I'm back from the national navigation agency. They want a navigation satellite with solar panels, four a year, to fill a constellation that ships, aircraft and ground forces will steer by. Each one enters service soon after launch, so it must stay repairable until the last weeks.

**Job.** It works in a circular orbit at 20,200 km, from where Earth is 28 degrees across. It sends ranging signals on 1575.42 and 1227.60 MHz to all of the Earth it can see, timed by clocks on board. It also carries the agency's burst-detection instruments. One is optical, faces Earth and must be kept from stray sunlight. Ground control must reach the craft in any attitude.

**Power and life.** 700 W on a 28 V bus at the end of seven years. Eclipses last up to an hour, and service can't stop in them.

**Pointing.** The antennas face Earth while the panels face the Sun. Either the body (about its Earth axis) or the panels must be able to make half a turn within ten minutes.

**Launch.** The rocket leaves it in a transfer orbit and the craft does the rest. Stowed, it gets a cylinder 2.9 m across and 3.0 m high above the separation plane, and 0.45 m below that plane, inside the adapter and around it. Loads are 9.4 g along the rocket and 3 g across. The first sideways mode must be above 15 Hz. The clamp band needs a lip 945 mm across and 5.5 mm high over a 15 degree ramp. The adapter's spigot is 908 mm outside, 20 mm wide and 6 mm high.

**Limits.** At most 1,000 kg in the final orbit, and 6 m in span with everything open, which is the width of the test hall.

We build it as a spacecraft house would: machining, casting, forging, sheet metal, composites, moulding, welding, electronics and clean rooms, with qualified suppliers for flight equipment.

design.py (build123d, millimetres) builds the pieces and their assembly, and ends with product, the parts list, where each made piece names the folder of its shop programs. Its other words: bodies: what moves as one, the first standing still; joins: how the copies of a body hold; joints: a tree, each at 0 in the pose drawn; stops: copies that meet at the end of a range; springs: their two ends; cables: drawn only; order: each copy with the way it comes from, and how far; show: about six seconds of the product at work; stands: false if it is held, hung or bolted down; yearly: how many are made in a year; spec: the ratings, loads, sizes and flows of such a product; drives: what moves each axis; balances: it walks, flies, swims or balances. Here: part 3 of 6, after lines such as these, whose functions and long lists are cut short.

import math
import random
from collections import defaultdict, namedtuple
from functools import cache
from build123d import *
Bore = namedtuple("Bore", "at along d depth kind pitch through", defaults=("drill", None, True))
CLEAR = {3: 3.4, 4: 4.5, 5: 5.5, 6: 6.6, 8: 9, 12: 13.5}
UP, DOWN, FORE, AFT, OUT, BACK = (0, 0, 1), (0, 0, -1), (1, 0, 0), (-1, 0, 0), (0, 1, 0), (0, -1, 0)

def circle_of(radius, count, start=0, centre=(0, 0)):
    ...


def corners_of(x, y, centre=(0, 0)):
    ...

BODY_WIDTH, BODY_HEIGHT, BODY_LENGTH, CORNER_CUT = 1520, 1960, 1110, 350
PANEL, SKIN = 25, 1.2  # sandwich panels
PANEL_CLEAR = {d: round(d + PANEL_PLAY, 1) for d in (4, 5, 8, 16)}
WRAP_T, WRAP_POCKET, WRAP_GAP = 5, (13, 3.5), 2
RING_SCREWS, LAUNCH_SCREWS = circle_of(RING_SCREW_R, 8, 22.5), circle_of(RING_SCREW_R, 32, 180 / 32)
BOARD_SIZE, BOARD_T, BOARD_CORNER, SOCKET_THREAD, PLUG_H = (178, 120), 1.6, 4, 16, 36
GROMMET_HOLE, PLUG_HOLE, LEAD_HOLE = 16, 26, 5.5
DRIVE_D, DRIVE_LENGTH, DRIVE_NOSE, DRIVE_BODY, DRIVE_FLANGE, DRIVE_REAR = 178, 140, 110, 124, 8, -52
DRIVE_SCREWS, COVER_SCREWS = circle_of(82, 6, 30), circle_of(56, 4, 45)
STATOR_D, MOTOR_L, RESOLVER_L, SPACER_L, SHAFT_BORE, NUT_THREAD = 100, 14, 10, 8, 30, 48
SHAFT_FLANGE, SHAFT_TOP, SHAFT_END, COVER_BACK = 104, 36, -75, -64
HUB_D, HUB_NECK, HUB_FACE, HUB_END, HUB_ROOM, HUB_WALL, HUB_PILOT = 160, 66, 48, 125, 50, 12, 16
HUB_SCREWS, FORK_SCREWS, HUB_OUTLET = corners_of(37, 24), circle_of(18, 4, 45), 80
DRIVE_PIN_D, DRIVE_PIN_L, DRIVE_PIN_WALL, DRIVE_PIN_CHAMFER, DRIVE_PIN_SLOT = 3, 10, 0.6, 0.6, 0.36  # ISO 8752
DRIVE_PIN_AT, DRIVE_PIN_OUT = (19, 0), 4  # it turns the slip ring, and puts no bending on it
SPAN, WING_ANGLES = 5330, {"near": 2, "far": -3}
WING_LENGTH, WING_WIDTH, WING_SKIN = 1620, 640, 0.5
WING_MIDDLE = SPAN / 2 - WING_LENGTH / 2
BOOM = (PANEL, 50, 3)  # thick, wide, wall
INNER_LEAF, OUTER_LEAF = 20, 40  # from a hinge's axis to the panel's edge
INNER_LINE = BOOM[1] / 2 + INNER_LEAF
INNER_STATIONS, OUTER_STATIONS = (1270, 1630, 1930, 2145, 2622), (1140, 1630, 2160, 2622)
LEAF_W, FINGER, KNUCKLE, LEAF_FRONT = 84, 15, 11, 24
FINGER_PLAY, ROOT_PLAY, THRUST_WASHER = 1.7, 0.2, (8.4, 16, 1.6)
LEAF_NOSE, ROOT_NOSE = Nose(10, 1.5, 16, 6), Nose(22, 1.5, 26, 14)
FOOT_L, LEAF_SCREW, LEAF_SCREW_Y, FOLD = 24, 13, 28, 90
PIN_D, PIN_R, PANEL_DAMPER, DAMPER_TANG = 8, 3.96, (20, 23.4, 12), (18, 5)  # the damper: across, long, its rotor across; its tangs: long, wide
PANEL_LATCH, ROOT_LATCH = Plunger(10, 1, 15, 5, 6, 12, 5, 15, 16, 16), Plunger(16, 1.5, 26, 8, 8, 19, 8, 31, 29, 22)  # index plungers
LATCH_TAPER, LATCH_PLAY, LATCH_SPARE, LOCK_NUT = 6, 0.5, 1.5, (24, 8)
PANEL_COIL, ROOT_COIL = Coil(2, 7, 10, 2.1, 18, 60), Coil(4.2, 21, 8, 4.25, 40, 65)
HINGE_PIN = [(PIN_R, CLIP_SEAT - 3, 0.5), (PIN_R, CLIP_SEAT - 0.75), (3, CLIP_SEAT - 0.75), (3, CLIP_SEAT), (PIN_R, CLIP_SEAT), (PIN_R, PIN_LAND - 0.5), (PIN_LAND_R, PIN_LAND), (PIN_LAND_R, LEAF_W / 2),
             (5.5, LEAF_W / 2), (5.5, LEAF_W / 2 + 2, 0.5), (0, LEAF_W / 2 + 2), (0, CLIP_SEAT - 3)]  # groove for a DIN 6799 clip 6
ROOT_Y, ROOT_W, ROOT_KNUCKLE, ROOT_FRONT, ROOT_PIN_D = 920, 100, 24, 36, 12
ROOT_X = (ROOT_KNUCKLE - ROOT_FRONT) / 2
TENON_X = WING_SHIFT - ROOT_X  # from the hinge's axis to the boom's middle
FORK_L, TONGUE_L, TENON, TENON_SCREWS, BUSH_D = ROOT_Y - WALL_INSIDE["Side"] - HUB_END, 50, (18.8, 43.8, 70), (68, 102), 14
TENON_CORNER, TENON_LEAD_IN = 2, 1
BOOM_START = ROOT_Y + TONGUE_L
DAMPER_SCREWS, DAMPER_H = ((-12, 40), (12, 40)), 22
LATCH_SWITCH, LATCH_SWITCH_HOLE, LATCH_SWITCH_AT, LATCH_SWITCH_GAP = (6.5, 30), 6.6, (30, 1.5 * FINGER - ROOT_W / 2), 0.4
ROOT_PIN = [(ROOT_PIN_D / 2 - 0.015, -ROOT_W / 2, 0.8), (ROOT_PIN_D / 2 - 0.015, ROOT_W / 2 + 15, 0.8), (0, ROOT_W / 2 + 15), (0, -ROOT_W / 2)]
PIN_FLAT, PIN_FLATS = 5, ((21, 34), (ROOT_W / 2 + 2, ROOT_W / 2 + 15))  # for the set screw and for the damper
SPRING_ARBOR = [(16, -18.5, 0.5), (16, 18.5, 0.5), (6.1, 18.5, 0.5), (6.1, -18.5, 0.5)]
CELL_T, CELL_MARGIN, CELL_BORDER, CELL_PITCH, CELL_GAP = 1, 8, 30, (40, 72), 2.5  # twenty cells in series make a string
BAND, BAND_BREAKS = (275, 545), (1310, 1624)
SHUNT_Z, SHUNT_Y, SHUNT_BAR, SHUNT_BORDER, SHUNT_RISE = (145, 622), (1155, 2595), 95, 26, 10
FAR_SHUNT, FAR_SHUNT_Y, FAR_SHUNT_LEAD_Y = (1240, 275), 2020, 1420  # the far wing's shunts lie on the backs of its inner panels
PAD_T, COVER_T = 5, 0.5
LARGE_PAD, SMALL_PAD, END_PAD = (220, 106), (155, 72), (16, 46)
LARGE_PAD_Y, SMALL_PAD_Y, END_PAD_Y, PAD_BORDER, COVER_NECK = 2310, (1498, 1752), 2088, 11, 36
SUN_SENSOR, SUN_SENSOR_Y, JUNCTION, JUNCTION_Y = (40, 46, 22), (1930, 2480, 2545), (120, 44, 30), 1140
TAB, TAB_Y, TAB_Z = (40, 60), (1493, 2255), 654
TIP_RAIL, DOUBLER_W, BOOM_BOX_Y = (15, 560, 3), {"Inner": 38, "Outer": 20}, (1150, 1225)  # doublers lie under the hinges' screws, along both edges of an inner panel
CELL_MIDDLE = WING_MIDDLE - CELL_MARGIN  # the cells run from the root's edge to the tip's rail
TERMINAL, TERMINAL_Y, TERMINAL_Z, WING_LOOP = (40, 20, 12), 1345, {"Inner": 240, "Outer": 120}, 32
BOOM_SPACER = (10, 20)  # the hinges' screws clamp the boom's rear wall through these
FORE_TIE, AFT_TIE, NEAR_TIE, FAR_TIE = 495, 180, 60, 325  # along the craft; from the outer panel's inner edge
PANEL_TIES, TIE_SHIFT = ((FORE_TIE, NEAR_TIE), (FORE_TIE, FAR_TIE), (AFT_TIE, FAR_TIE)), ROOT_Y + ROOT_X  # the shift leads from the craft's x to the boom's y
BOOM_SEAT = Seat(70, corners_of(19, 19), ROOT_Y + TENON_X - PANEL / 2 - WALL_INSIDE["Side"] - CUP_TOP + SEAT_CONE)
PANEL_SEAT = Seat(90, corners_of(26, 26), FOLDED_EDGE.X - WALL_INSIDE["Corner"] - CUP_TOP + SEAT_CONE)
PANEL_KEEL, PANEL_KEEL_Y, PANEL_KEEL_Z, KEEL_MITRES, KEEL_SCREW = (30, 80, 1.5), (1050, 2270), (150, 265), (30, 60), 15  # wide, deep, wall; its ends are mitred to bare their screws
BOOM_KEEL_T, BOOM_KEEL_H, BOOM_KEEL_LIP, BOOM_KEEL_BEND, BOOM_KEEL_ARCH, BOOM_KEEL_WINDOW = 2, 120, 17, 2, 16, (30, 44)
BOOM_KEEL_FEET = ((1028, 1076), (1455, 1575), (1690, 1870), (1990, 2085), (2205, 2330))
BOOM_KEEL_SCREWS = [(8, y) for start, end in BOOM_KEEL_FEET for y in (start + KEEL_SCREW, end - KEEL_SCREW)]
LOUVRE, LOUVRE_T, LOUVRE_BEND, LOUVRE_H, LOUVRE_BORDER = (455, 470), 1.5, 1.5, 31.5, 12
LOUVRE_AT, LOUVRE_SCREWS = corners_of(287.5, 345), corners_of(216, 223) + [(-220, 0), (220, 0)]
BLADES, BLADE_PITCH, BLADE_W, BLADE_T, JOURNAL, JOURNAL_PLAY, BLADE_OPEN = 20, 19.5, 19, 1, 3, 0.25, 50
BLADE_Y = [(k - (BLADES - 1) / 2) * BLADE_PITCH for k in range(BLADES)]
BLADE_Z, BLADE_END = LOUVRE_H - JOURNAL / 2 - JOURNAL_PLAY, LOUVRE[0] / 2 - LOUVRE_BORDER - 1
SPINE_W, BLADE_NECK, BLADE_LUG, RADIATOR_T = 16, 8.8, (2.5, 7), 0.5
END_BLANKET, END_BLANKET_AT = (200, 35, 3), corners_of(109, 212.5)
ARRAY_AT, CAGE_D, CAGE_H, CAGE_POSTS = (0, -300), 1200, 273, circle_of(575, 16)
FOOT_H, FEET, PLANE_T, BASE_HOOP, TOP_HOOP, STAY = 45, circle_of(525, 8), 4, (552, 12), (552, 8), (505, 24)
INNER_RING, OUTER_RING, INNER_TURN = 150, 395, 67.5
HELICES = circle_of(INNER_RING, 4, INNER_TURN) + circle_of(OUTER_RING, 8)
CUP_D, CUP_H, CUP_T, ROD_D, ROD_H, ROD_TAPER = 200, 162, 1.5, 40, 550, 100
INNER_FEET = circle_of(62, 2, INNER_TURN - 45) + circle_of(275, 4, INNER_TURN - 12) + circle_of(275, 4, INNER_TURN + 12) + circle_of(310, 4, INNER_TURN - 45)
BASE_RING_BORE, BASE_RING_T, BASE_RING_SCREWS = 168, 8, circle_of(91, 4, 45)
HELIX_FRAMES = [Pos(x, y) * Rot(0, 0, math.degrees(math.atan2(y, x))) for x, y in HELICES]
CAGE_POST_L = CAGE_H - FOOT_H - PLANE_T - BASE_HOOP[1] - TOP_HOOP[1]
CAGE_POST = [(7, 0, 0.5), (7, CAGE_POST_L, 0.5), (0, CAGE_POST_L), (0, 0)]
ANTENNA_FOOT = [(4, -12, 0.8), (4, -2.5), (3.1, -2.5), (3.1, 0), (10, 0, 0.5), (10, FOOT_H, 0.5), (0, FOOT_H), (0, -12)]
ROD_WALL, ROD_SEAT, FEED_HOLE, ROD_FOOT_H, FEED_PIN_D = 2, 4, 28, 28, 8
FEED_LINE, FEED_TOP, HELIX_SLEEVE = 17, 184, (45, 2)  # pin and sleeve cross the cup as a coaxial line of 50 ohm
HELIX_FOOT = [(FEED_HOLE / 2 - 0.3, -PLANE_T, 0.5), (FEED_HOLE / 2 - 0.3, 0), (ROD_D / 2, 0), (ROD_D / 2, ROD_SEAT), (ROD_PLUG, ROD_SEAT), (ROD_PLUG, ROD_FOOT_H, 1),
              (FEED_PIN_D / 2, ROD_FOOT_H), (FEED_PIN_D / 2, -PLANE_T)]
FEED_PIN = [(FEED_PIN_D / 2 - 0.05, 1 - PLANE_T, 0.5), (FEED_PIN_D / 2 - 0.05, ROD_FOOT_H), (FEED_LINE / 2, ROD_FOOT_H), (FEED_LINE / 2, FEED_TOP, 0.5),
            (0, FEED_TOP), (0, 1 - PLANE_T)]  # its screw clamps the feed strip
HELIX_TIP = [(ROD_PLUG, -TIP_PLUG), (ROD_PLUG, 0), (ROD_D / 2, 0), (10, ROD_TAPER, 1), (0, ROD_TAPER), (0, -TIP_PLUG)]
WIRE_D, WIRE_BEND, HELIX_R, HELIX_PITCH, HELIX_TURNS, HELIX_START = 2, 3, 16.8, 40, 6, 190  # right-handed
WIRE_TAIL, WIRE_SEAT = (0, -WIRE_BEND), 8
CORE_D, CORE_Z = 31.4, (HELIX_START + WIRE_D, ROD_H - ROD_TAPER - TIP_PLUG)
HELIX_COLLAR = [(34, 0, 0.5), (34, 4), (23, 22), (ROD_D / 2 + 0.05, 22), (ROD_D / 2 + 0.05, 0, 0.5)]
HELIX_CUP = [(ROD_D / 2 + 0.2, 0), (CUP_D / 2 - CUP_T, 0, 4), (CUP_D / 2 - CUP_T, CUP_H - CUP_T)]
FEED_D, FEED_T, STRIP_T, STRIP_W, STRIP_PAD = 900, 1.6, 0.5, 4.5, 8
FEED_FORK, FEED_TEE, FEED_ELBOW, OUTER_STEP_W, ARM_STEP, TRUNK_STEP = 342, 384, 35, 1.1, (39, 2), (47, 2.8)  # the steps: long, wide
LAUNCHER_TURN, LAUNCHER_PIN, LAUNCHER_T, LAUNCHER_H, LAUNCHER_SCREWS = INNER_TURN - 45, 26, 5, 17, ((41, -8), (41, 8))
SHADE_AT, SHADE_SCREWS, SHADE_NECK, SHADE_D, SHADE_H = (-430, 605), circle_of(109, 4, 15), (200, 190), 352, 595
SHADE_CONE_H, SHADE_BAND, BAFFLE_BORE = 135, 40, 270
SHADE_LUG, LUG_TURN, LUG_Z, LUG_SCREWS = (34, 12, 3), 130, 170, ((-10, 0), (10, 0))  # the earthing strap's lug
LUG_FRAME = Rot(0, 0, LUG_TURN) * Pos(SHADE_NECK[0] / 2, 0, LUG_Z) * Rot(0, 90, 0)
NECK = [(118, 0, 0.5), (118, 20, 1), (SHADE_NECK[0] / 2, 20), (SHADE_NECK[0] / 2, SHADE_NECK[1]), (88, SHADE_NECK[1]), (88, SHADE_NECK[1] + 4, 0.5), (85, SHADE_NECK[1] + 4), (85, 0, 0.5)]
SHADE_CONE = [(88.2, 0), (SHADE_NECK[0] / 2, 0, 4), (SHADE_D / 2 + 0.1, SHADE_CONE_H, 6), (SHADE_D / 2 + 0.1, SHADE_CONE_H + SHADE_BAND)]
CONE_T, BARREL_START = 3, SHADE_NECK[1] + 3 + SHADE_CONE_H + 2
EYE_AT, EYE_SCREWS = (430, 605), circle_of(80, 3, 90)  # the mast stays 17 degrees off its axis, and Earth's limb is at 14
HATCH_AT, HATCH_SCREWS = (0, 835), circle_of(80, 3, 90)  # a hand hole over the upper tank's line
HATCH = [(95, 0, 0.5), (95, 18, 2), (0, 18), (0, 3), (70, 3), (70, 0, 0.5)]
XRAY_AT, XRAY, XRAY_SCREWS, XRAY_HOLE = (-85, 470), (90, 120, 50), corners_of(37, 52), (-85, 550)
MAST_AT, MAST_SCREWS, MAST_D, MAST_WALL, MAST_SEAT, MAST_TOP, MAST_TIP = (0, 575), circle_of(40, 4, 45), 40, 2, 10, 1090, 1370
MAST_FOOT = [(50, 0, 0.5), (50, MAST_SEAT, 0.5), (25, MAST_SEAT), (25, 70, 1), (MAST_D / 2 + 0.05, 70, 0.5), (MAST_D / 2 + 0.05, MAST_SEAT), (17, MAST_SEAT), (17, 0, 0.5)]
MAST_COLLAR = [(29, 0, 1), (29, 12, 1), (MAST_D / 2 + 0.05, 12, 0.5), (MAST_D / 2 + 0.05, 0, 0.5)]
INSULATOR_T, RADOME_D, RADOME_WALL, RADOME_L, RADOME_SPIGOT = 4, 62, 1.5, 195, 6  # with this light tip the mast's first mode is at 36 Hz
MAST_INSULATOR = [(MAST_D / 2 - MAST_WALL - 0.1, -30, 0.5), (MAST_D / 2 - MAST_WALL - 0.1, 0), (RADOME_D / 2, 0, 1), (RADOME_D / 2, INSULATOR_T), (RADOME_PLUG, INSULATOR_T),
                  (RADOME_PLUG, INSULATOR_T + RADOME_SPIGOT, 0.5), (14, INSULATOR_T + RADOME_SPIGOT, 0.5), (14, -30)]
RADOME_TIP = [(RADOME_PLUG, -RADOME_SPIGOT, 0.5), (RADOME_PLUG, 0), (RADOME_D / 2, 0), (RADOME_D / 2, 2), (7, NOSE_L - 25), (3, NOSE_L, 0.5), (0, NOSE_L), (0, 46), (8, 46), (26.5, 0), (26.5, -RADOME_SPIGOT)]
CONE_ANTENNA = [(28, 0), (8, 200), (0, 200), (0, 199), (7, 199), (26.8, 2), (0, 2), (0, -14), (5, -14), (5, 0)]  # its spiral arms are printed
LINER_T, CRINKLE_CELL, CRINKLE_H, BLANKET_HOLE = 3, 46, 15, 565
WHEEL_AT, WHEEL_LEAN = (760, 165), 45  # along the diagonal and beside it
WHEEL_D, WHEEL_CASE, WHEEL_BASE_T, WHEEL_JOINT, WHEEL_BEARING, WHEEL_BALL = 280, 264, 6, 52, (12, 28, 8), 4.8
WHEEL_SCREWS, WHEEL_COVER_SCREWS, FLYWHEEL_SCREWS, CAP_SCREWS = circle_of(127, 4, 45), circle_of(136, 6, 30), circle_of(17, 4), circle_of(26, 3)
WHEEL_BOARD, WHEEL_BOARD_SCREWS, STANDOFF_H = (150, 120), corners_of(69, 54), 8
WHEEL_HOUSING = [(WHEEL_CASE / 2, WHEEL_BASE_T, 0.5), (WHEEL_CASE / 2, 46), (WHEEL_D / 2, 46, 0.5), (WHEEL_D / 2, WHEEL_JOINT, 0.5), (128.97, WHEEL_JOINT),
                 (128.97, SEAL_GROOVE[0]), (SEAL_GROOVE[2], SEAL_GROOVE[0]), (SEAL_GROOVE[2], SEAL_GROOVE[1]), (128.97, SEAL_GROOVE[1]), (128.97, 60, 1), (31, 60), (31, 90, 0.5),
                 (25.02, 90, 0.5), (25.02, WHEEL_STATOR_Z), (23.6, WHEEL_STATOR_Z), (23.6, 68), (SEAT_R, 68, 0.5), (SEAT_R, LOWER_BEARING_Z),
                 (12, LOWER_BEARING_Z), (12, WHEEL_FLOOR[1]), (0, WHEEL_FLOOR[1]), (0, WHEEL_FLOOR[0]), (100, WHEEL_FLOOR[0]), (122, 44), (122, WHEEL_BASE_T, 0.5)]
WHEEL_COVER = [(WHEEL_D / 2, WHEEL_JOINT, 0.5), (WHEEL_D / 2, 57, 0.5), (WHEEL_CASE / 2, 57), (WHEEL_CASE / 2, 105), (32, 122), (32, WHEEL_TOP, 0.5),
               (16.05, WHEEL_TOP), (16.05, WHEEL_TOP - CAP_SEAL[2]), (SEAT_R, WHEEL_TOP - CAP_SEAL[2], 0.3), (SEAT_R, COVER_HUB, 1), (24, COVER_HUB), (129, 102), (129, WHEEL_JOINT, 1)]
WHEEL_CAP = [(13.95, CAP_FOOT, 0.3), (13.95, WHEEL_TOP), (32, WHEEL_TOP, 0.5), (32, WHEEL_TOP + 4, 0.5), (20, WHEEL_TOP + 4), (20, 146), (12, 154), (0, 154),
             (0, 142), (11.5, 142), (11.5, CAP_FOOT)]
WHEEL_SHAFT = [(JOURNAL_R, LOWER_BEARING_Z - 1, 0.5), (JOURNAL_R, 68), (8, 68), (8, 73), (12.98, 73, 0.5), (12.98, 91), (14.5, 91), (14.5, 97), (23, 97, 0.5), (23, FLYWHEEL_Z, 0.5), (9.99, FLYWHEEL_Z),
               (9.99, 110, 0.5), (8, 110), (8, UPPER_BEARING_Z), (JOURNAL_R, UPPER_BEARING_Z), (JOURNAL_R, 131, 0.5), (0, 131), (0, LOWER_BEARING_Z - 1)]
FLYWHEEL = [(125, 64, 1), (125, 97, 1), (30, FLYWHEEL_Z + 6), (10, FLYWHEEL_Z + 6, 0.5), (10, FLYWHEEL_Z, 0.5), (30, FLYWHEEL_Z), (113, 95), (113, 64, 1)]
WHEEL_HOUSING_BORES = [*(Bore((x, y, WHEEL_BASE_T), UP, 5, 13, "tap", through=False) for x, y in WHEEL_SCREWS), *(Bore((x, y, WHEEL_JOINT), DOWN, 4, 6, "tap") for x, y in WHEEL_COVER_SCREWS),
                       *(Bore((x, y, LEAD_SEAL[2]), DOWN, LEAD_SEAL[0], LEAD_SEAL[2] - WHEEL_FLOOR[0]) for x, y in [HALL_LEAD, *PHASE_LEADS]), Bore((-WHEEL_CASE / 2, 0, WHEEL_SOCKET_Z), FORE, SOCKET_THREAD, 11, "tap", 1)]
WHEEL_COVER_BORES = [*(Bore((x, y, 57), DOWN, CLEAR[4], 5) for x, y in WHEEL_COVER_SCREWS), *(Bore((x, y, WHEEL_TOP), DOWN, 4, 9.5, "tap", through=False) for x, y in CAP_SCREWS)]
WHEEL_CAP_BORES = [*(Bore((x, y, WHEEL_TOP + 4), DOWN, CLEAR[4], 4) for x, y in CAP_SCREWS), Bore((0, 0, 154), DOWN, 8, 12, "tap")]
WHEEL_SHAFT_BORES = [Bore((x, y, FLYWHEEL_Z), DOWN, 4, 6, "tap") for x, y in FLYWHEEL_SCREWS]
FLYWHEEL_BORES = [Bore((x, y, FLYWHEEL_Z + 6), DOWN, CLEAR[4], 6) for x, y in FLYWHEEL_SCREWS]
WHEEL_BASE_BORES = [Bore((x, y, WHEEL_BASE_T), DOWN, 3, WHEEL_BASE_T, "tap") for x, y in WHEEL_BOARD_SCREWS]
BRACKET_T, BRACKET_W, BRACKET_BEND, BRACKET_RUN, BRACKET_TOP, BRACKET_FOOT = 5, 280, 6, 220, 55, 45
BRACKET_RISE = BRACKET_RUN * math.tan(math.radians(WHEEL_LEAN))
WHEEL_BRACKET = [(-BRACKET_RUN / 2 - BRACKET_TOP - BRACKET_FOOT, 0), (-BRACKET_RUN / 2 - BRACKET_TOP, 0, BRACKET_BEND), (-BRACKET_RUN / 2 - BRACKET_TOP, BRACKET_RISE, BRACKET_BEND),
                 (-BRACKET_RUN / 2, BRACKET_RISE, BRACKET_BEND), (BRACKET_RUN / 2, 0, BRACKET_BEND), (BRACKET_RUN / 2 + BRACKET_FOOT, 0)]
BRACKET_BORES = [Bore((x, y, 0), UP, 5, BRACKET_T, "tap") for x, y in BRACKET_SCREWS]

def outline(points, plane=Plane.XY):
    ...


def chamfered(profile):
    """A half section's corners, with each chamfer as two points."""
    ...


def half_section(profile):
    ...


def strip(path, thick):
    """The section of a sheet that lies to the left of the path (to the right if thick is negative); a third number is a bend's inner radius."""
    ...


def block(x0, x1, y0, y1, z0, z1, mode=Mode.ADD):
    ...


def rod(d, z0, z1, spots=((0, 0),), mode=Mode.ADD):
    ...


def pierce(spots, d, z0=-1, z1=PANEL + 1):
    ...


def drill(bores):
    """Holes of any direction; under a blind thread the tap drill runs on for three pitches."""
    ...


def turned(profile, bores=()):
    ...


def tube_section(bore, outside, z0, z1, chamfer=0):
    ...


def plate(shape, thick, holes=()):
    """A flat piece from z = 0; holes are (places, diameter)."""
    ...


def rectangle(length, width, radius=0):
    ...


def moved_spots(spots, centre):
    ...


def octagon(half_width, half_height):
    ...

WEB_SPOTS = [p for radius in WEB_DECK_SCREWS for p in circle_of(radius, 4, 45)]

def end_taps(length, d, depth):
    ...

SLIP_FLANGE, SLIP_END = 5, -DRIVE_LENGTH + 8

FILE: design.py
def make_slip_ring_stator():
    return turned([(45, -DRIVE_LENGTH, 2), (45, COVER_BACK - SLIP_FLANGE), (DRIVE_BODY / 2, COVER_BACK - SLIP_FLANGE), (DRIVE_BODY / 2, COVER_BACK), (38, COVER_BACK), (38, SHAFT_END - 5),
                   (20.05, SHAFT_END - 5), (20.05, SHAFT_END - 8), (22, SHAFT_END - 8), (22, SLIP_END + 6), (20.05, SLIP_END + 6), (20.05, SLIP_END - 0.05), (0, SLIP_END - 0.05), (0, -DRIVE_LENGTH)],
                  [Bore((x, y, COVER_BACK), DOWN, CLEAR[4], SLIP_FLANGE) for x, y in COVER_SCREWS])


def make_slip_ring_rotor():
    grooves = [p for k in range(16) for z in [SLIP_END + 7 + 2.6 * k] for p in ((20, z), (19, z), (19, z + 0.8), (20, z + 0.8))]
    flange, stem = SHAFT_END - DRIVE_PIN_OUT, SHAFT_BORE / 2 - 2
    return turned([(20, SLIP_END), *grooves, (20, flange), (24, flange), (24, SHAFT_END), (stem, SHAFT_END), (stem, SHAFT_END + 15, 0.5), (0, SHAFT_END + 15), (0, SLIP_END)],
                  [Bore((*DRIVE_PIN_AT, SHAFT_END), DOWN, DRIVE_PIN_D + 0.2, DRIVE_PIN_OUT + 1)])


# ======== Hinges: the axis is y, a leaf reaches along +z, and x is the wing's front. Its mate is the same leaf turned about x.


def finger_slots(width, play):
    """From y to y: the spring's window with the mate's inner finger, and the room of the mate's outer finger."""
    return [(FINGER - width / 2, width / 2 - 2 * FINGER + play), (width / 2 - FINGER - play, width / 2 + 1)]


def nose_side(knuckle, nose):
    return [(-knuckle, nose.folded), (nose.relief - knuckle, nose.relief - knuckle, nose.radius), (nose.flat, -knuckle)]


def knuckle_bores(width, knuckle, pin, coil):
    leg_y = coil.turns * coil.pitch / 2
    return [Bore((0, -width / 2, 0), OUT, pin, width - FINGER, "ream"), Bore((coil.radius - 0.2, leg_y, knuckle), UP, coil.wire + 0.4, coil.leg - knuckle + 1, through=False)]


def latch_thread(width, latch):
    return Bore((latch.at, -width / 2, 0), OUT, latch.d, FINGER, "tap", latch.pitch)


def pin_radius(latch, out):
    return latch.pin / 2 - out * math.tan(math.radians(LATCH_TAPER))


def latch_hole(width, latch, play):
    d = latch.pin + LATCH_PLAY
    return Bore((latch.at, width / 2 - FINGER - play, round(d / 2 - pin_radius(latch, play), 2)), BACK, d, latch.travel + 2, through=False)


def leaf_bores(reach):
    feet = [Bore((-KNUCKLE, y, reach + LEAF_SCREW), FORE, 5, KNUCKLE + LEAF_FRONT - PANEL, "tap") for y in (-LEAF_SCREW_Y, LEAF_SCREW_Y)]
    return [*knuckle_bores(LEAF_W, KNUCKLE, PIN_D, PANEL_COIL), latch_thread(LEAF_W, PANEL_LATCH), latch_hole(LEAF_W, PANEL_LATCH, FINGER_PLAY), *feet]


def cut_fingers(width, knuckle, play):
    for y0, y1 in finger_slots(width, play):
        block(-knuckle - 1, 3 * knuckle, y0, y1, -knuckle - 1, knuckle, Mode.SUBTRACT)


def leaf(reach):
    """The fingers' lands butt on the mate when the wing is flat, and again when it is folded."""
    seat = LEAF_FRONT - PANEL
    side = [*nose_side(KNUCKLE, LEAF_NOSE), (LEAF_FRONT, -KNUCKLE), (LEAF_FRONT, reach), (seat, reach), (seat, reach + FOOT_L), (-KNUCKLE, reach + FOOT_L)]
    with BuildPart() as part:
        extrude(outline(side, Plane.XZ), LEAF_W / 2, both=True)
        cut_fingers(LEAF_W, KNUCKLE, FINGER_PLAY)
        drill(leaf_bores(reach))
    return part.part


def make_inner_leaf():
    return leaf(INNER_LEAF)


def make_outer_leaf():
    return leaf(OUTER_LEAF)


def make_hinge_pin():
    return turned(HINGE_PIN)


def torsion_spring(coil):
    half = coil.turns * coil.pitch / 2
    with BuildPart() as spring:
        with BuildSketch():
            with Locations((coil.radius, 0)):
                SlotCenterToCenter(2 * half + 0.1, coil.wire + 0.04, rotation=90)
        revolve(axis=Axis.Y)
        rod(coil.wire, 0, coil.leg, [(coil.radius, half)])
        rod(coil.wire, -coil.leg, 0, [(coil.radius, -half)])
    return spring.part


def make_panel_spring():
    return torsion_spring(PANEL_COIL)


def make_root_spring():
    return torsion_spring(ROOT_COIL)


def damper_half(steps, side, tang_y):
    """Rings (bore, outside, from y, to y) about the pin, with a tang that lies flat on the floor of one leaf's window."""
    length, width = DAMPER_TANG
    with BuildPart() as half:
        for bore, outside, y0, y1 in steps:
            revolve(outline(tube_section(bore, outside, y0, y1)), axis=Axis.Y)
        block(-length / 2, length / 2, tang_y, tang_y + width, side * (PANEL_DAMPER[2] / 2 + 0.5), side * (KNUCKLE - 0.05))
    return half.part


def make_panel_damper_case():
    across, length, rotor = PANEL_DAMPER
    return damper_half([(rotor, across, -length / 2, length / 2 - DAMPER_TANG[1] - 0.2)], -1, -length / 2)


def make_panel_damper_rotor():
    across, length, rotor = PANEL_DAMPER
    flange = length / 2 - DAMPER_TANG[1]
    return damper_half([(PIN_D + 0.1, rotor - 0.1, -length / 2, length / 2), (PIN_D + 0.1, across, flange, length / 2)], 1, flange)


def root_side(reach):
    return [*nose_side(ROOT_KNUCKLE, ROOT_NOSE), (ROOT_FRONT, -ROOT_KNUCKLE), (ROOT_FRONT, reach), (-ROOT_KNUCKLE, reach)]


FORK_BORES = [*knuckle_bores(ROOT_W, ROOT_KNUCKLE, BUSH_D, ROOT_COIL), latch_hole(ROOT_W, ROOT_LATCH, ROOT_PLAY), Bore((-ROOT_X, 0, FORK_L), DOWN, HUB_PILOT, 4, through=False),
              *(Bore((x - ROOT_X, y, FORK_L), DOWN, 6, 15, "tap", through=False) for x, y in FORK_SCREWS), *(Bore((x, -ROOT_W / 2, z), OUT, 4, 10, "tap", through=False) for x, z in DAMPER_SCREWS),
              Bore((*LATCH_SWITCH_AT, FORK_L), DOWN, LATCH_SWITCH_HOLE, FORK_L - ROOT_KNUCKLE)]
SET_SCREW_Y = ROOT_W / 2 - 1.5 * FINGER
TONGUE_BORES = [*knuckle_bores(ROOT_W, ROOT_KNUCKLE, ROOT_PIN_D, ROOT_COIL), latch_thread(ROOT_W, ROOT_LATCH), Bore((-ROOT_KNUCKLE, SET_SCREW_Y, 0), FORE, 6, ROOT_KNUCKLE - 4, "tap"),
                *(Bore((TENON_X + TENON[0] / 2, 0, z), AFT, 5, TENON[0], "tap") for z in TENON_SCREWS)]


def make_root_fork():
    with BuildPart() as fork:
        extrude(outline(root_side(FORK_L), Plane.XZ), ROOT_W / 2, both=True)
        cut_fingers(ROOT_W, ROOT_KNUCKLE, ROOT_PLAY)
        drill(FORK_BORES)
    return fork.part


def make_root_tongue():
    with BuildPart() as tongue:
        extrude(outline(root_side(TONGUE_L), Plane.XZ), ROOT_W / 2, both=True)
        cut_fingers(ROOT_W, ROOT_KNUCKLE, ROOT_PLAY)
        with BuildSketch(Plane.XY.offset(TONGUE_L)):
            with Locations((TENON_X, 0)):
                RectangleRounded(TENON[0], TENON[1], TENON_CORNER)
        extrude(amount=TENON[2])
        chamfer(tongue.edges().group_by(Axis.Z)[-1], TENON_LEAD_IN)
        drill(TONGUE_BORES)
    return tongue.part


def make_root_pin():
    with BuildPart() as pin:
        revolve(half_section(ROOT_PIN), axis=Axis.Z)
        for z0, z1 in PIN_FLATS:
            block(-ROOT_PIN_D, -PIN_FLAT, -ROOT_PIN_D, ROOT_PIN_D, z0, z1, Mode.SUBTRACT)
    return pin.part


def make_spring_arbor():
    return turned(SPRING_ARBOR)

def make_bush():
    return turned([(BUSH_D / 2, -11, 0.5), (BUSH_D / 2, 0), (10, 0), (10, 1), (ROOT_PIN_D / 2, 1, 0.3), (ROOT_PIN_D / 2, -11)])


def make_damper_case():
    with BuildPart() as case:
        rod(44, 0, DAMPER_H)
        block(-19, 19, 0, DAMPER_SCREWS[0][1] + 7, 0, 4)
        pierce([(0, 0)], 24.1, -1, DAMPER_H - 4)
        pierce(DAMPER_SCREWS, CLEAR[4])
    return case.part


def make_damper_rotor():
    with BuildPart() as rotor:
        rod(24, 2.2, DAMPER_H - 4.1)
        with BuildSketch():
            Circle(ROOT_PIN_D / 2)
            with Locations((-PIN_FLAT - 0.02, 0)):
                Rectangle(4, 20, align=(Align.MAX, Align.CENTER), mode=Mode.SUBTRACT)
        extrude(amount=15.2, mode=Mode.SUBTRACT)
    return rotor.part


def make_latch_switch():
    with BuildPart() as switch:
        rod(LATCH_SWITCH[0], 0, LATCH_SWITCH[1])
    return switch.part


def plunger_body(latch):
    with BuildPart() as body:
        revolve(half_section([(latch.d / 2, -latch.thread, 0.6 * latch.pitch), (latch.d / 2, 0), (0, 0), (0, -latch.thread)]), axis=Axis.Z)
        with BuildSketch():
            RegularPolygon(latch.flats / 2, 6, major_radius=False)
        extrude(amount=latch.hexagon)
        pierce([(0, 0)], latch.pin + 0.06, -latch.thread, latch.hexagon)
    return body.part


def plunger_pin(latch):
    low, r, high = latch.hexagon + LATCH_SPARE, latch.knob / 2, latch.knob_h
    with BuildPart() as plunger:
        tip = -latch.thread - latch.travel
        revolve(half_section([(pin_radius(latch, latch.travel), tip, 0.2), (latch.pin / 2, -latch.thread), (latch.pin / 2, low + 1), (0, low + 1), (0, tip)]), axis=Axis.Z)
        with BuildSketch(Plane.XZ):
            with BuildLine():
                neck = Spline((0.62 * r, low), (0.94 * r, low + 0.55 * high), tangents=((-0.1, 1), (1, 0.9)))
                rim = ThreePointArc(neck @ 1, (r, low + 0.65 * high), (0.93 * r, low + 0.76 * high))
                crown = Spline(rim @ 1, (0, low + high), tangents=((-0.6, 0.5), (-1, 0)))
                Polyline(crown @ 1, (0, low), neck @ 0)
            make_face()
        revolve(axis=Axis.Z)
    return plunger.part


def make_panel_latch_body():
    return plunger_body(PANEL_LATCH)


def make_panel_latch_pin():
    return plunger_pin(PANEL_LATCH)


def make_root_latch_body():
    return plunger_body(ROOT_LATCH)


def make_root_latch_pin():
    return plunger_pin(ROOT_LATCH)


# ======== Wing: a panel's x runs along the boom from its middle, y across from its inner edge, z from its back


def hinge_spots(stations, y):
    return [(station + side * LEAF_SCREW_Y - WING_MIDDLE, y) for station in stations for side in (-1, 1)]


PANEL_SCREWS = {"Inner": hinge_spots(INNER_STATIONS, LEAF_SCREW) + hinge_spots(OUTER_STATIONS, WING_WIDTH - LEAF_SCREW), "Outer": hinge_spots(OUTER_STATIONS, LEAF_SCREW)}
KEEL_SCREWS = (PANEL_KEEL_Y[0] + KEEL_SCREW, PANEL_KEEL_Y[1] - KEEL_SCREW)
BACK_SPOTS = {"Inner": [], "Outer": [p for x, z in PANEL_TIES for p in moved_spots(PANEL_SEAT.screws, (x + TIE_SHIFT - WING_MIDDLE, z))] + [(y - WING_MIDDLE, z) for y in KEEL_SCREWS for z in PANEL_KEEL_Z]}
BACK_INSERTS = [Bore((x, y, 0), UP, 5, PANEL - 2 * WING_SKIN, "tap") for x, y in BACK_SPOTS["Outer"]]  # right through; a seat's four lie in one potted block


def wing_layer(kind, thick, over_inserts=PANEL_CLEAR[5]):
    holes = [(PANEL_SCREWS[kind], CLEAR[5]), ([(TERMINAL_Y - WING_MIDDLE, TERMINAL_Z[kind])], LEAD_HOLE), (BACK_SPOTS[kind], over_inserts)]
    return plate(moved_spots(corners_of(WING_LENGTH / 2, WING_WIDTH / 2), (0, WING_WIDTH / 2)), thick, holes)


PANEL_KEEL_BORES = [Bore((y, 0, 0), UP, PANEL_CLEAR[5], PANEL_KEEL[2]) for y in KEEL_SCREWS]


def make_panel_keel():
    """x runs along the boom, z away from the panel's back."""
    (wide, deep, wall), (start, end) = PANEL_KEEL, PANEL_KEEL_Y
    first, last = (deep * math.tan(math.radians(mitre)) for mitre in KEEL_MITRES)
    with BuildPart() as keel:
        extrude(outline([(start, 0), (end, 0), (end - last, deep), (start + first, deep)], Plane.XZ), wide / 2, both=True)
        block(start, end, wall - wide / 2, wide / 2 - wall, wall, deep - wall, Mode.SUBTRACT)
        drill(PANEL_KEEL_BORES)
    return keel.part


BOOM_KEEL = [(-BOOM[1] / 2 + 5, 0), (BOOM[1] / 2, 0, BOOM_KEEL_BEND), (BOOM[1] / 2, BOOM_KEEL_H, BOOM_KEEL_BEND), (BOOM[1] / 2 + BOOM_KEEL_LIP, BOOM_KEEL_H)]


def make_boom_keel():
    """x runs across the boom, y along it, z away from its back."""
    start, end, wide, (length, high) = BOOM_KEEL_FEET[0][0], BOOM_KEEL_FEET[-1][1], BOOM[1], BOOM_KEEL_WINDOW
    with BuildPart() as keel:
        with BuildSketch(Plane.XZ.offset(-start)):
            add(Plane.XZ.to_local_coords(strip(BOOM_KEEL, BOOM_KEEL_T)))
        extrude(amount=start - end)
        for (_, y0), (y1, _) in zip(BOOM_KEEL_FEET, BOOM_KEEL_FEET[1:]):
            block(-wide, wide, y0, y1, -1, BOOM_KEEL_ARCH, Mode.SUBTRACT)
        block(-wide, wide, TERMINAL_Y - length / 2, TERMINAL_Y + length / 2, -1, high, Mode.SUBTRACT)
        pierce(BOOM_KEEL_SCREWS, CLEAR[4], -1, BOOM_KEEL_T)
    return keel.part


def make_inner_panel_core():
    return wing_layer("Inner", PANEL - 2 * WING_SKIN, 5)


def make_inner_panel_skin():
    return wing_layer("Inner", WING_SKIN)


def make_outer_panel_core():
    return wing_layer("Outer", PANEL - 2 * WING_SKIN, 5)


def make_outer_panel_skin():
    return wing_layer("Outer", WING_SKIN)


def cell_field(width, breaks=()):
    length = WING_LENGTH - 2 * CELL_MARGIN
    columns, rows = round(length / CELL_PITCH[0]), round(width / CELL_PITCH[1])
    with BuildPart() as cells:
        block(-length / 2, length / 2, -width / 2, width / 2, 0, CELL_T / 2)
        with BuildSketch(Plane.XY.offset(CELL_T / 2)):
            with GridLocations(length / columns, width / rows, columns, rows):
                Rectangle(length / columns - CELL_GAP, width / rows - CELL_GAP)
        extrude(amount=CELL_T / 2)
        for y in breaks:
            block(y - CELL_MIDDLE - 7, y - CELL_MIDDLE + 7, -width, width, 0.2, CELL_T, Mode.SUBTRACT)
    return cells.part


def make_outer_cells():
    return cell_field(WING_WIDTH - 2 * CELL_BORDER)


def make_band_cells():
    return cell_field(BAND[1] - BAND[0], BAND_BREAKS)


SHUNT_L, SHUNT_W = SHUNT_Y[1] - SHUNT_Y[0], SHUNT_Z[1] - SHUNT_Z[0]
BAR_T = 0.5
BAR = [(-SHUNT_BAR / 2, 0), (-SHUNT_BAR / 2 + 10, 0, 1), (-SHUNT_BAR / 2 + 10, SHUNT_RISE, 1), (SHUNT_BAR / 2 - 10, SHUNT_RISE, 1), (SHUNT_BAR / 2 - 10, 0, 1), (SHUNT_BAR / 2, 0)]


def make_shunt_mat():
    return plate(rectangle(SHUNT_L - 1, SHUNT_W - 1), COVER_T)


def make_far_shunt_mat():
    return plate(rectangle(*FAR_SHUNT), COVER_T)


def make_shunt_frame():
    with BuildPart() as frame:
        with BuildSketch():
            RectangleRounded(SHUNT_L + 2 * SHUNT_BORDER, SHUNT_W + 2 * SHUNT_BORDER, 6)
            Rectangle(SHUNT_L, SHUNT_W, mode=Mode.SUBTRACT)
        extrude(amount=SHUNT_RISE)
    return frame.part


def make_shunt_bar():
    with BuildPart() as bar:
        extrude(strip(BAR, BAR_T), SHUNT_W / 2 - 0.5, both=True)
    return bar.part


BOOM_SCREWS = [(station + side * LEAF_SCREW_Y, z) for station in INNER_STATIONS for side in (-1, 1) for z in (BOOM[1] / 2 - LEAF_SCREW, LEAF_SCREW - BOOM[1] / 2)]
TENON_SPOTS = [(ROOT_Y + u, 0) for u in TENON_SCREWS]
SPACER_HOLE = BOOM_SPACER[0] + 0.2
BOOM_BORES = [Bore((side * BOOM[0] / 2, y, z), (-side, 0, 0), d, BOOM[2])
              for side, d, spots in ((1, SPACER_HOLE, BOOM_SCREWS), (-1, CLEAR[5], BOOM_SCREWS), (1, CLEAR[5], TENON_SPOTS)) for y, z in spots]
BOOM_BORES += [Bore((side * BOOM[0] / 2, y, 0), (-side, 0, 0), LEAD_HOLE, BOOM[2]) for side, places in ((1, SUN_SENSOR_Y), (-1, [JUNCTION_Y])) for y in places]
BOOM_BORES += [Bore((-BOOM[0] / 2, y, z), FORE, 5, BOOM[2], "tap") for y, z in moved_spots(BOOM_SEAT.screws, (FORE_TIE + TIE_SHIFT, 0))]
BOOM_BORES += [Bore((-BOOM[0] / 2, y, z), FORE, 4, BOOM[2], "tap") for z, y in BOOM_KEEL_SCREWS]


def box_tube(start, end, bores=()):
    with BuildPart() as tube:
        with BuildSketch(Plane.XZ.offset(-start)):
            Rectangle(*BOOM[:2])
            Rectangle(BOOM[0] - 2 * BOOM[2], BOOM[1] - 2 * BOOM[2], mode=Mode.SUBTRACT)
        extrude(amount=start - end)
        if bores:
            drill(bores)
    return tube.part


def make_boom():
    return box_tube(BOOM_START, SPAN / 2, BOOM_BORES)


def make_boom_spacer():
    return turned(tube_section(5.3, BOOM_SPACER[0], 0, BOOM_SPACER[1], 0.2))


def make_panel_tab():
    return plate(rectangle(*TAB, 3), COVER_T)


def make_tip_rail():
    return plate(rectangle(*TIP_RAIL[:2], 1), TIP_RAIL[2])


def doubler(stations, y0, y1, row):
    return plate(moved_spots(corners_of(WING_LENGTH / 2, (y1 - y0) / 2), (0, (y0 + y1) / 2)), COVER_T, [(hinge_spots(stations, row), CLEAR[5])])


def make_inner_doubler():
    return doubler(INNER_STATIONS, 0, DOUBLER_W["Inner"], LEAF_SCREW)


def make_outer_doubler():
    return doubler(OUTER_STATIONS, WING_WIDTH - DOUBLER_W["Outer"], WING_WIDTH, WING_WIDTH - LEAF_SCREW)


def make_boom_box():
    """A length of the boom's own tube, which stiffens its root."""
    return box_tube(*BOOM_BOX_Y)


def make_lead_bush():
    depth = BOOM[2] + COVER_T
    return turned([(LEAD_HOLE / 2, -depth, 0.3), (LEAD_HOLE / 2, 0), (2, 0), (2, -depth)])


def make_boom_cover():
    """It closes the gaps beside the boom, and is notched for the hinges."""
    wide, narrow, notch, end = INNER_LINE + INNER_LEAF - 2, BOOM[1] / 2 - 1, LEAF_W / 2 + 3, WING_LENGTH / 2
    edge = [(-end, wide)]
    for x in (station - WING_MIDDLE for station in INNER_STATIONS):
        edge += [(x - notch, wide), (x - notch, narrow), *([(x + notch, narrow), (x + notch, wide)] if x + notch < end else [(end, narrow)])]
    return plate(both_sides(edge)[::-1], COVER_T, [([(y - WING_MIDDLE, z) for y, z in BOOM_SCREWS], SPACER_HOLE), ([(y - WING_MIDDLE, 0) for y in SUN_SENSOR_Y], LEAD_HOLE)])


def make_large_pad():
    return plate(rectangle(*LARGE_PAD, 3), PAD_T)


def make_small_pad():
    return plate(rectangle(*SMALL_PAD, 3), PAD_T)


def make_end_pad():
    return plate(rectangle(*END_PAD, 3), PAD_T)


def both_sides(half):
    return half + [(p[0], -p[1], *p[2:]) for p in half[::-1]]


def make_large_cover():
    """x runs along the boom, from the large pad's middle."""
    length, width, end = LARGE_PAD[0] / 2 - 3, LARGE_PAD[1] / 2 - PAD_BORDER, END_PAD_Y - LARGE_PAD_Y - END_PAD[0] / 2
    return plate(both_sides([(length, width, 4), (-length, width, 4), (-length - 20, COVER_NECK / 2, 10), (end, COVER_NECK / 2, 3)]), COVER_T)


def make_twin_cover():
    middle, length, width = (SMALL_PAD_Y[1] - SMALL_PAD_Y[0]) / 2, SMALL_PAD[0] / 2 - PAD_BORDER, SMALL_PAD[1] / 2 - PAD_BORDER
    quarter = [(middle + length, width, 4), (middle - length, width, 4), (middle - length, COVER_NECK / 3, 4)]
    return plate(both_sides(quarter + [(-x, y, r) for x, y, r in quarter[::-1]]), COVER_T)


def make_sun_sensor():
    with BuildPart() as sensor:
        extrude(outline(rectangle(*SUN_SENSOR[:2], 3)), SUN_SENSOR[2])
        chamfer(sensor.edges().group_by(Axis.Z)[-1], 2)
        block(-12, 12, -1.5, 1.5, SUN_SENSOR[2] - 2, SUN_SENSOR[2], Mode.SUBTRACT)  # the slit
    return sensor.part


def make_junction_box():
    return plate(rectangle(*JUNCTION[:2], 5), JUNCTION[2])


def make_terminal_block():
    return plate(rectangle(*TERMINAL[:2], 2), TERMINAL[2])


# ======== Louvres

LOUVRE_TRAY = [(-LOUVRE[0] / 2, LOUVRE_H), (-LOUVRE[0] / 2, 0, LOUVRE_BEND), (LOUVRE[0] / 2, 0, LOUVRE_BEND), (LOUVRE[0] / 2, LOUVRE_H)]
CAP_HALF = LOUVRE[1] / 2 - LOUVRE_T
LOUVRE_CAP = [(-CAP_HALF, 2), (-CAP_HALF, LOUVRE_H, LOUVRE_BEND), (CAP_HALF, LOUVRE_H, LOUVRE_BEND), (CAP_HALF, 2)]
TRAY_HALF = CAP_HALF - LOUVRE_BEND - 0.5


def journal_notches():
    """A notch for each blade, open to the top, right across x."""
    with BuildSketch(Plane.YZ) as notches:
        with Locations(*((y, BLADE_Z + 5) for y in BLADE_Y)):
            SlotCenterToCenter(10, JOURNAL + 2 * JOURNAL_PLAY, rotation=90)
    return notches.sketch


def make_louvre_tray():
    with BuildPart() as tray:
        extrude(strip(LOUVRE_TRAY, LOUVRE_T), TRAY_HALF, both=True)
        extrude(journal_notches(), LOUVRE[0], both=True, mode=Mode.SUBTRACT)
        pierce(LOUVRE_SCREWS, CLEAR[4], -1, 2)
    return tray.part


def make_radiator():
    return plate(rectangle(LOUVRE[0] - 7, 2 * TRAY_HALF, 2), RADIATOR_T, [(LOUVRE_SCREWS, 10)])


def make_end_blanket():
    return plate(rectangle(*END_BLANKET[:2], 2), END_BLANKET[2])


def make_louvre_cap():
    """Drawn with x across the blades."""
    near, far, ear = SPINE_W / 2, LOUVRE[0] / 2 - LOUVRE_BORDER, 7
    end = LOUVRE[1] / 2 - LOUVRE_BORDER
    window = [(end, near), (end, far - ear), (end - ear, far - ear), (end - ear, far)]
    window += [(-x, y) for x, y in window[::-1]]
    with BuildPart() as cap:
        extrude(strip(LOUVRE_CAP, LOUVRE_T), LOUVRE[0] / 2, both=True)
        for side in (-1, 1):
            extrude(outline([(x, side * y) for x, y in window], Plane.XY.offset(LOUVRE_H)), 2, both=True, mode=Mode.SUBTRACT)
        pierce([(y, x) for x, y in LOUVRE_SCREWS], CLEAR[4], LOUVRE_H - 1, LOUVRE_H + 2)
    return cap.part


def make_louvre_actuator():
    """A bimetal coil under each blade turns its lug; the pocket's lip and wall are the blade's two stops. The coils are undrawn"""
    lip, reach = BLADE_LUG[1] - 1.6, BLADE_LUG[1] + 1
    pocket = [(-BLADE_T / 2, 2), (-BLADE_T / 2, -reach), (reach, -reach), (reach, BLADE_T / 2), (lip, BLADE_T / 2), (lip, 2)]
    with BuildPart() as bar:
        block(-SPINE_W / 2, SPINE_W / 2, -TRAY_HALF + 8, TRAY_HALF - 8, LOUVRE_T + RADIATOR_T, LOUVRE_H)
        extrude(journal_notches(), SPINE_W, both=True, mode=Mode.SUBTRACT)
        with BuildSketch(Plane.YZ):
            with Locations(*((y, BLADE_Z) for y in BLADE_Y)):
                add(outline(pocket))
        extrude(amount=BLADE_LUG[0] + 0.5, both=True, mode=Mode.SUBTRACT)
    return bar.part


def make_louvre_blade():
    with BuildPart() as blade:
        Cylinder(JOURNAL / 2, LOUVRE[0], rotation=(0, 90, 0))
        for side in (-1, 1):
            block(side * BLADE_NECK, side * BLADE_END, -BLADE_W / 2, BLADE_W / 2, -BLADE_T / 2, BLADE_T / 2)
        block(-BLADE_LUG[0], BLADE_LUG[0], 0, BLADE_LUG[1], -BLADE_T / 2, BLADE_T / 2)
    return blade.part


# ======== Earth face


LAUNCHER_SPOTS = [tuple((Rot(0, 0, LAUNCHER_TURN) * Pos(x, y)).position)[:2] for x, y in LAUNCHER_SCREWS]
BASE_RING_SPOTS = [tuple((place * Pos(x, y)).position)[:2] for place in HELIX_FRAMES for x, y in BASE_RING_SCREWS]
PLANE_BORES = [Bore((x, y, 0), UP, 4, PLANE_T, "tap") for x, y in LAUNCHER_SPOTS]


def make_ground_plane():
    with BuildPart() as plane:
        add(plate(CAGE_D, PLANE_T, [(CAGE_POSTS + FEET + INNER_FEET, CLEAR[6]), (HELICES, FEED_HOLE), (BASE_RING_SPOTS, CLEAR[4])]))
        drill(PLANE_BORES)
    return plane.part


BASE_HOOP_BORES, TOP_HOOP_BORES = ([Bore((x, y, thick), DOWN, CLEAR[6], thick) for x, y in spots] for spots, thick in ((CAGE_POSTS + FEET, BASE_HOOP[1]), (CAGE_POSTS, TOP_HOOP[1])))


def make_base_hoop():
    with BuildPart() as hoop:
        with BuildSketch():
            Circle(CAGE_D / 2)
            Circle(BASE_HOOP[0], mode=Mode.SUBTRACT)
            with PolarLocations((STAY[0] + CAGE_POSTS[0][0]) / 2, len(FEET)):
                SlotOverall(CAGE_POSTS[0][0] - STAY[0], STAY[1])  # radial stays
        extrude(amount=BASE_HOOP[1])
        drill(BASE_HOOP_BORES)
    return hoop.part


def make_top_hoop():
    return turned(tube_section(2 * TOP_HOOP[0], CAGE_D - 4, 0, TOP_HOOP[1]), TOP_HOOP_BORES)


CAGE_POST_BORES, FOOT_BORES = end_taps(CAGE_POST_L, 6, 14), end_taps(FOOT_H, 6, 14)[1:]
FEED_PIN_BORES = [Bore((0, 0, FEED_PIN[0][1]), UP, 4, 10, "tap", through=False), Bore((*WIRE_TAIL, FEED_TOP), DOWN, WIRE_D + 0.1, WIRE_SEAT, through=False)]


def make_cage_post():
    return turned(CAGE_POST, CAGE_POST_BORES)


def make_antenna_foot():
    return turned(ANTENNA_FOOT, FOOT_BORES)


def make_helix_foot():
    return turned(HELIX_FOOT)


def make_feed_pin():
    return turned(FEED_PIN, FEED_PIN_BORES)


def make_helix_tube():
    return turned(tube_section(ROD_D - 2 * ROD_WALL, ROD_D, ROD_SEAT, ROD_H - ROD_TAPER))


def make_helix_sleeve():
    outside, wall = HELIX_SLEEVE
    return turned(tube_section(outside - 2 * wall, outside, 0, CUP_H - CUP_T))


def make_helix_core():
    return turned([(CORE_D / 2, CORE_Z[0], 1), (CORE_D / 2, CORE_Z[1], 1), (0, CORE_Z[1]), (0, CORE_Z[0])])


def make_helix_tip():
    return turned(HELIX_TIP)


def make_helix_wire():
    x, y = WIRE_TAIL
    with BuildPart() as wire:
        with BuildLine() as tail:
            FilletPolyline((x, y, FEED_TOP - WIRE_SEAT + 0.5), (x, y, HELIX_START), (HELIX_R - WIRE_BEND, y, HELIX_START), radius=WIRE_BEND)
            TangentArc((HELIX_R - WIRE_BEND, y, HELIX_START), (HELIX_R, 0, HELIX_START), tangent=FORE)
        with BuildLine() as coil:
            Helix(HELIX_PITCH, HELIX_TURNS * HELIX_PITCH, HELIX_R, center=(0, 0, HELIX_START))
        with Locations((HELIX_R, 0, HELIX_START)):
            Sphere(WIRE_D / 2 + 0.1)
        for path, frenet in ((tail.wire(), False), (coil.wire(), True)):
            with BuildSketch(Plane(path @ 0, z_dir=path % 0)):
                Circle(WIRE_D / 2)
            sweep(path=path, is_frenet=frenet)
    return wire.part


def make_helix_collar():
    return turned(HELIX_COLLAR)


def make_helix_base():
    with BuildPart() as cup:
        revolve(strip(HELIX_CUP, -CUP_T), axis=Axis.Z)
    return cup.part


BASE_RING_BORES = [Bore((x, y, 0), UP, 4, BASE_RING_T, "tap") for x, y in BASE_RING_SCREWS]


def make_base_ring():
    return turned(tube_section(BASE_RING_BORE, CUP_D - 2 * CUP_T - 0.3, 0, BASE_RING_T), BASE_RING_BORES)


def make_feed_laminate():
    return plate(FEED_D, FEED_T, [(HELICES + LAUNCHER_SPOTS, CLEAR[4]), (BASE_RING_SPOTS, 9), (INNER_FEET, 22)])


def track(start, end, width, length=None):
    """A straight line of foil from the start toward the end: all the way, or only so far."""
    run = Vector(end) - Vector(start)
    with BuildSketch() as foil:
        with Locations(Pos(*start) * Rot(0, 0, math.degrees(math.atan2(run.Y, run.X)))):
            Rectangle(length or run.length, width, align=(Align.MIN, Align.CENTER))
    return foil.sketch


def make_feed_strip():
    with BuildPart() as line:
        with BuildSketch() as tree:
            for k, inner in enumerate(HELICES[:4]):
                turn, hand = INNER_TURN + 90 * k, (-1) ** k
                fork, tee, elbow, branch = (tuple((Rot(0, 0, turn) * Pos(x, hand * y)).position)[:2]
                                            for x, y in ((FEED_FORK, 0), (FEED_TEE, 0), (FEED_FORK, FEED_ELBOW), ((FEED_FORK + FEED_ELBOW) / 2,) * 2))
                for start, end in ((fork, inner), (fork, elbow), *((tee, circle_of(OUTER_RING, 1, turn + side * 22.5)[0]) for side in (-1, 1))):
                    add(track(start, end, STRIP_W))
                add(track(fork, tee, OUTER_STEP_W))
                for start, end, (length, width) in [(branch, elbow, ARM_STEP), ((0, 0), branch, TRUNK_STEP)][:2 if hand > 0 else 1]:
                    add(track(start, end, width))
                    add(track(end, start, STRIP_W, math.dist(start, end) - length))
                with Locations(fork, tee, elbow, branch):
                    Circle(STRIP_W / 2 + 0.1)
            add(track((0, 0), circle_of(1, 1, LAUNCHER_TURN)[0], STRIP_W, LAUNCHER_PIN + 2))
            with Locations((0, 0)):
                Circle(STRIP_W / 2 + 0.1)
            with Locations(*HELICES):
                Circle(STRIP_PAD / 2)
            with Locations(*HELICES):
                Circle(CLEAR[4] / 2, mode=Mode.SUBTRACT)
        extrude(tree.sketch, amount=STRIP_T)
    return line.part


def make_coax_launcher():
    """Its pin lies on the strip's inlet, and its screws tie it to the ground plane."""
    with BuildPart() as launcher:
        block(20, 48, -13, 13, 0, LAUNCHER_T)
        block(20, 32, -13, 13, 0, 2, Mode.SUBTRACT)
        rod(2, STRIP_T, 2, [(LAUNCHER_PIN, 0)])
        rod(10, LAUNCHER_T, LAUNCHER_H, [(LAUNCHER_PIN, 0)])
        pierce(LAUNCHER_SCREWS, CLEAR[4])
    return launcher.part


NECK_BORES = [*(Bore((x, y, 0), UP, CLEAR[5], 20) for x, y in SHADE_SCREWS),
              *(Bore(tuple((LUG_FRAME * Pos(x, y)).position), tuple(-Plane(LUG_FRAME).z_dir), 4, 7, "tap", through=False) for x, y in LUG_SCREWS)]
MAST_BORES = [Bore((x, y, 0), UP, CLEAR[5], MAST_SEAT) for x, y in MAST_SCREWS]


def make_shade_neck():
    return turned(NECK, NECK_BORES)


def make_shade_lug():
    return plate(rectangle(*SHADE_LUG[:2], 2), SHADE_LUG[2], [(LUG_SCREWS, CLEAR[4])])


def make_shade_cone():
    with BuildPart() as cone:
        revolve(strip(SHADE_CONE, -CONE_T), axis=Axis.Z)
    return cone.part


def make_shade_barrel():
    return turned(tube_section(SHADE_D - 2 * CONE_T, SHADE_D, 0, SHADE_H - BARREL_START))


def make_shade_baffle():
    return plate(SHADE_D - 2 * CONE_T - 0.2, CONE_T, [([(0, 0)], BAFFLE_BORE)])


def make_mast_foot():
    return turned(MAST_FOOT, MAST_BORES)


def make_mast(top=MAST_TOP):
    return turned(tube_section(MAST_D - 2 * MAST_WALL, MAST_D, MAST_SEAT, top - INSULATOR_T))


def make_mast_insulator():
    return turned(MAST_INSULATOR)


def make_mast_collar():
    return turned(MAST_COLLAR)


def make_radome():
    return turned(tube_section(RADOME_D - 2 * RADOME_WALL, RADOME_D, 0, RADOME_L))


def make_radome_tip():
    return turned(RADOME_TIP)


def make_cone_antenna():
    return turned(CONE_ANTENNA)


HATCH_BORES = [Bore((x, y, 0), UP, CLEAR[5], HATCH[1][1]) for x, y in HATCH_SCREWS]
BLANKET_HOLES = [([ARRAY_AT], 2 * BLANKET_HOLE), ([SHADE_AT], 240), ([EYE_AT, HATCH_AT], 194), ([MAST_AT], 104), ([XRAY_HOLE], 36)]


def make_hatch():
    return turned(HATCH, HATCH_BORES)


def blanket_outline(thick, more=()):
    with BuildPart() as sheet:
        add(plate(octagon(BODY_WIDTH / 2 + WRAP_T, BODY_HEIGHT / 2 + WRAP_T), thick, [*BLANKET_HOLES, *more]))
        extrude(outline(moved_spots(corners_of(XRAY[0] / 2 + 2, XRAY[1] / 2 + 2), XRAY_AT)), thick, dir=UP, mode=Mode.SUBTRACT)
    return sheet.part


def make_blanket_liner():
    over_screws = [p for p in WEB_SPOTS + RING_SCREWS if math.dist(p, ARRAY_AT) > BLANKET_HOLE and math.dist(p, SHADE_AT) > 130]
    return blanket_outline(LINER_T, [(over_screws, 14)])


def make_blanket():
    """Crumpled foil, trimmed to the deck; its layers are drawn as one solid with a faceted face"""
    scatter, columns, rows = random.Random(2), BODY_WIDTH // CRINKLE_CELL + 4, BODY_HEIGHT // CRINKLE_CELL + 4

    def crease(i, j):
        return Vector((i - (columns - 1) / 2 + scatter.uniform(-0.24, 0.24)) * CRINKLE_CELL, (j - (rows - 1) / 2 + scatter.uniform(-0.24, 0.24)) * CRINKLE_CELL, scatter.uniform(1.5, CRINKLE_H))

    grid = [[crease(i, j) for j in range(rows)] for i in range(columns)]
    facets = []
    for i in range(columns - 1):
        for j in range(rows - 1):
            quad = [grid[i][j], grid[i + 1][j], grid[i + 1][j + 1], grid[i][j + 1]]
            a, b, c, d = quad[1:] + quad[:1] if scatter.random() < 0.5 else quad
            facets += [(a, b, c), (a, c, d)]
    rim = [column[0] for column in grid] + grid[-1][1:] + [column[-1] for column in grid[-2::-1]] + grid[0][-2:0:-1]
    low = [Vector(p.X, p.Y, 0) for p in rim]
    facets += [(rim[k], rim[k - 1], low[k - 1], low[k]) for k in range(len(rim))] + [low[::-1]]
    with BuildPart() as foil:
        add(Solid(Shell([Face(Wire.make_polygon(facet)) for facet in facets])))
        add(blanket_outline(2 * CRINKLE_H).moved(Pos(0, 0, -1)), mode=Mode.INTERSECT)
    return foil.part

# ======== Reaction wheel

WHEEL_SEAT = Pos(0, 0, BRACKET_RISE / 2) * Rot(0, WHEEL_LEAN, 0) * Pos(0, 0, BRACKET_T)


def make_wheel_bracket():
    slope = Plane(WHEEL_SEAT)
    with BuildPart() as bracket:
        extrude(strip(WHEEL_BRACKET, BRACKET_T), BRACKET_W / 2, both=True)
        drill(BRACKET_BORES)
        drill([Bore(slope.from_local_coords((x, y, 0)), -slope.z_dir, d, BRACKET_T) for spots, d in ((WHEEL_SCREWS, CLEAR[5]), ([(0, 0)], 140)) for x, y in spots])
    return bracket.part


def make_wheel_base():
    with BuildPart() as base:
        add(plate(WHEEL_CASE + 10, WHEEL_BASE_T, [(WHEEL_SCREWS, CLEAR[5])]))
        drill(WHEEL_BASE_BORES)
    return base.part


def make_wheel_housing():
    return turned(WHEEL_HOUSING, WHEEL_HOUSING_BORES)


def make_wheel_cover():
    return turned(WHEEL_COVER, WHEEL_COVER_BORES)


def make_wheel_cap():
    return turned(WHEEL_CAP, WHEEL_CAP_BORES)


def make_wheel_shaft():
    return turned(WHEEL_SHAFT, WHEEL_SHAFT_BORES)


def make_flywheel():
    return turned(FLYWHEEL, FLYWHEEL_BORES)


def make_wheel_board():
    return plate(rectangle(*WHEEL_BOARD, BOARD_CORNER), BOARD_T, [(WHEEL_BOARD_SCREWS, 3.2)])


def wheel_bearing_ring(bore, outside, track, mode):
    """The balls run in the inner ring's groove; they are drawn as one with the outer ring"""
    with BuildPart() as ring:
        with BuildSketch(Plane.XZ):
            add(outline(chamfered(tube_section(bore, outside, 0, WHEEL_BEARING[2], 0.3))))
            with Locations((sum(WHEEL_BEARING[:2]) / 4, WHEEL_BEARING[2] / 2)):
                Circle(track, mode=mode)
        revolve(axis=Axis.Z)
    return ring.part


def make_wheel_bearing_outer():
    return wheel_bearing_ring(17.2, WHEEL_BEARING[1], WHEEL_BALL / 2, Mode.ADD)


def make_wheel_bearing_inner():
    return wheel_bearing_ring(WHEEL_BEARING[0], 17.1, WHEEL_BALL / 2 + 0.05, Mode.SUBTRACT)
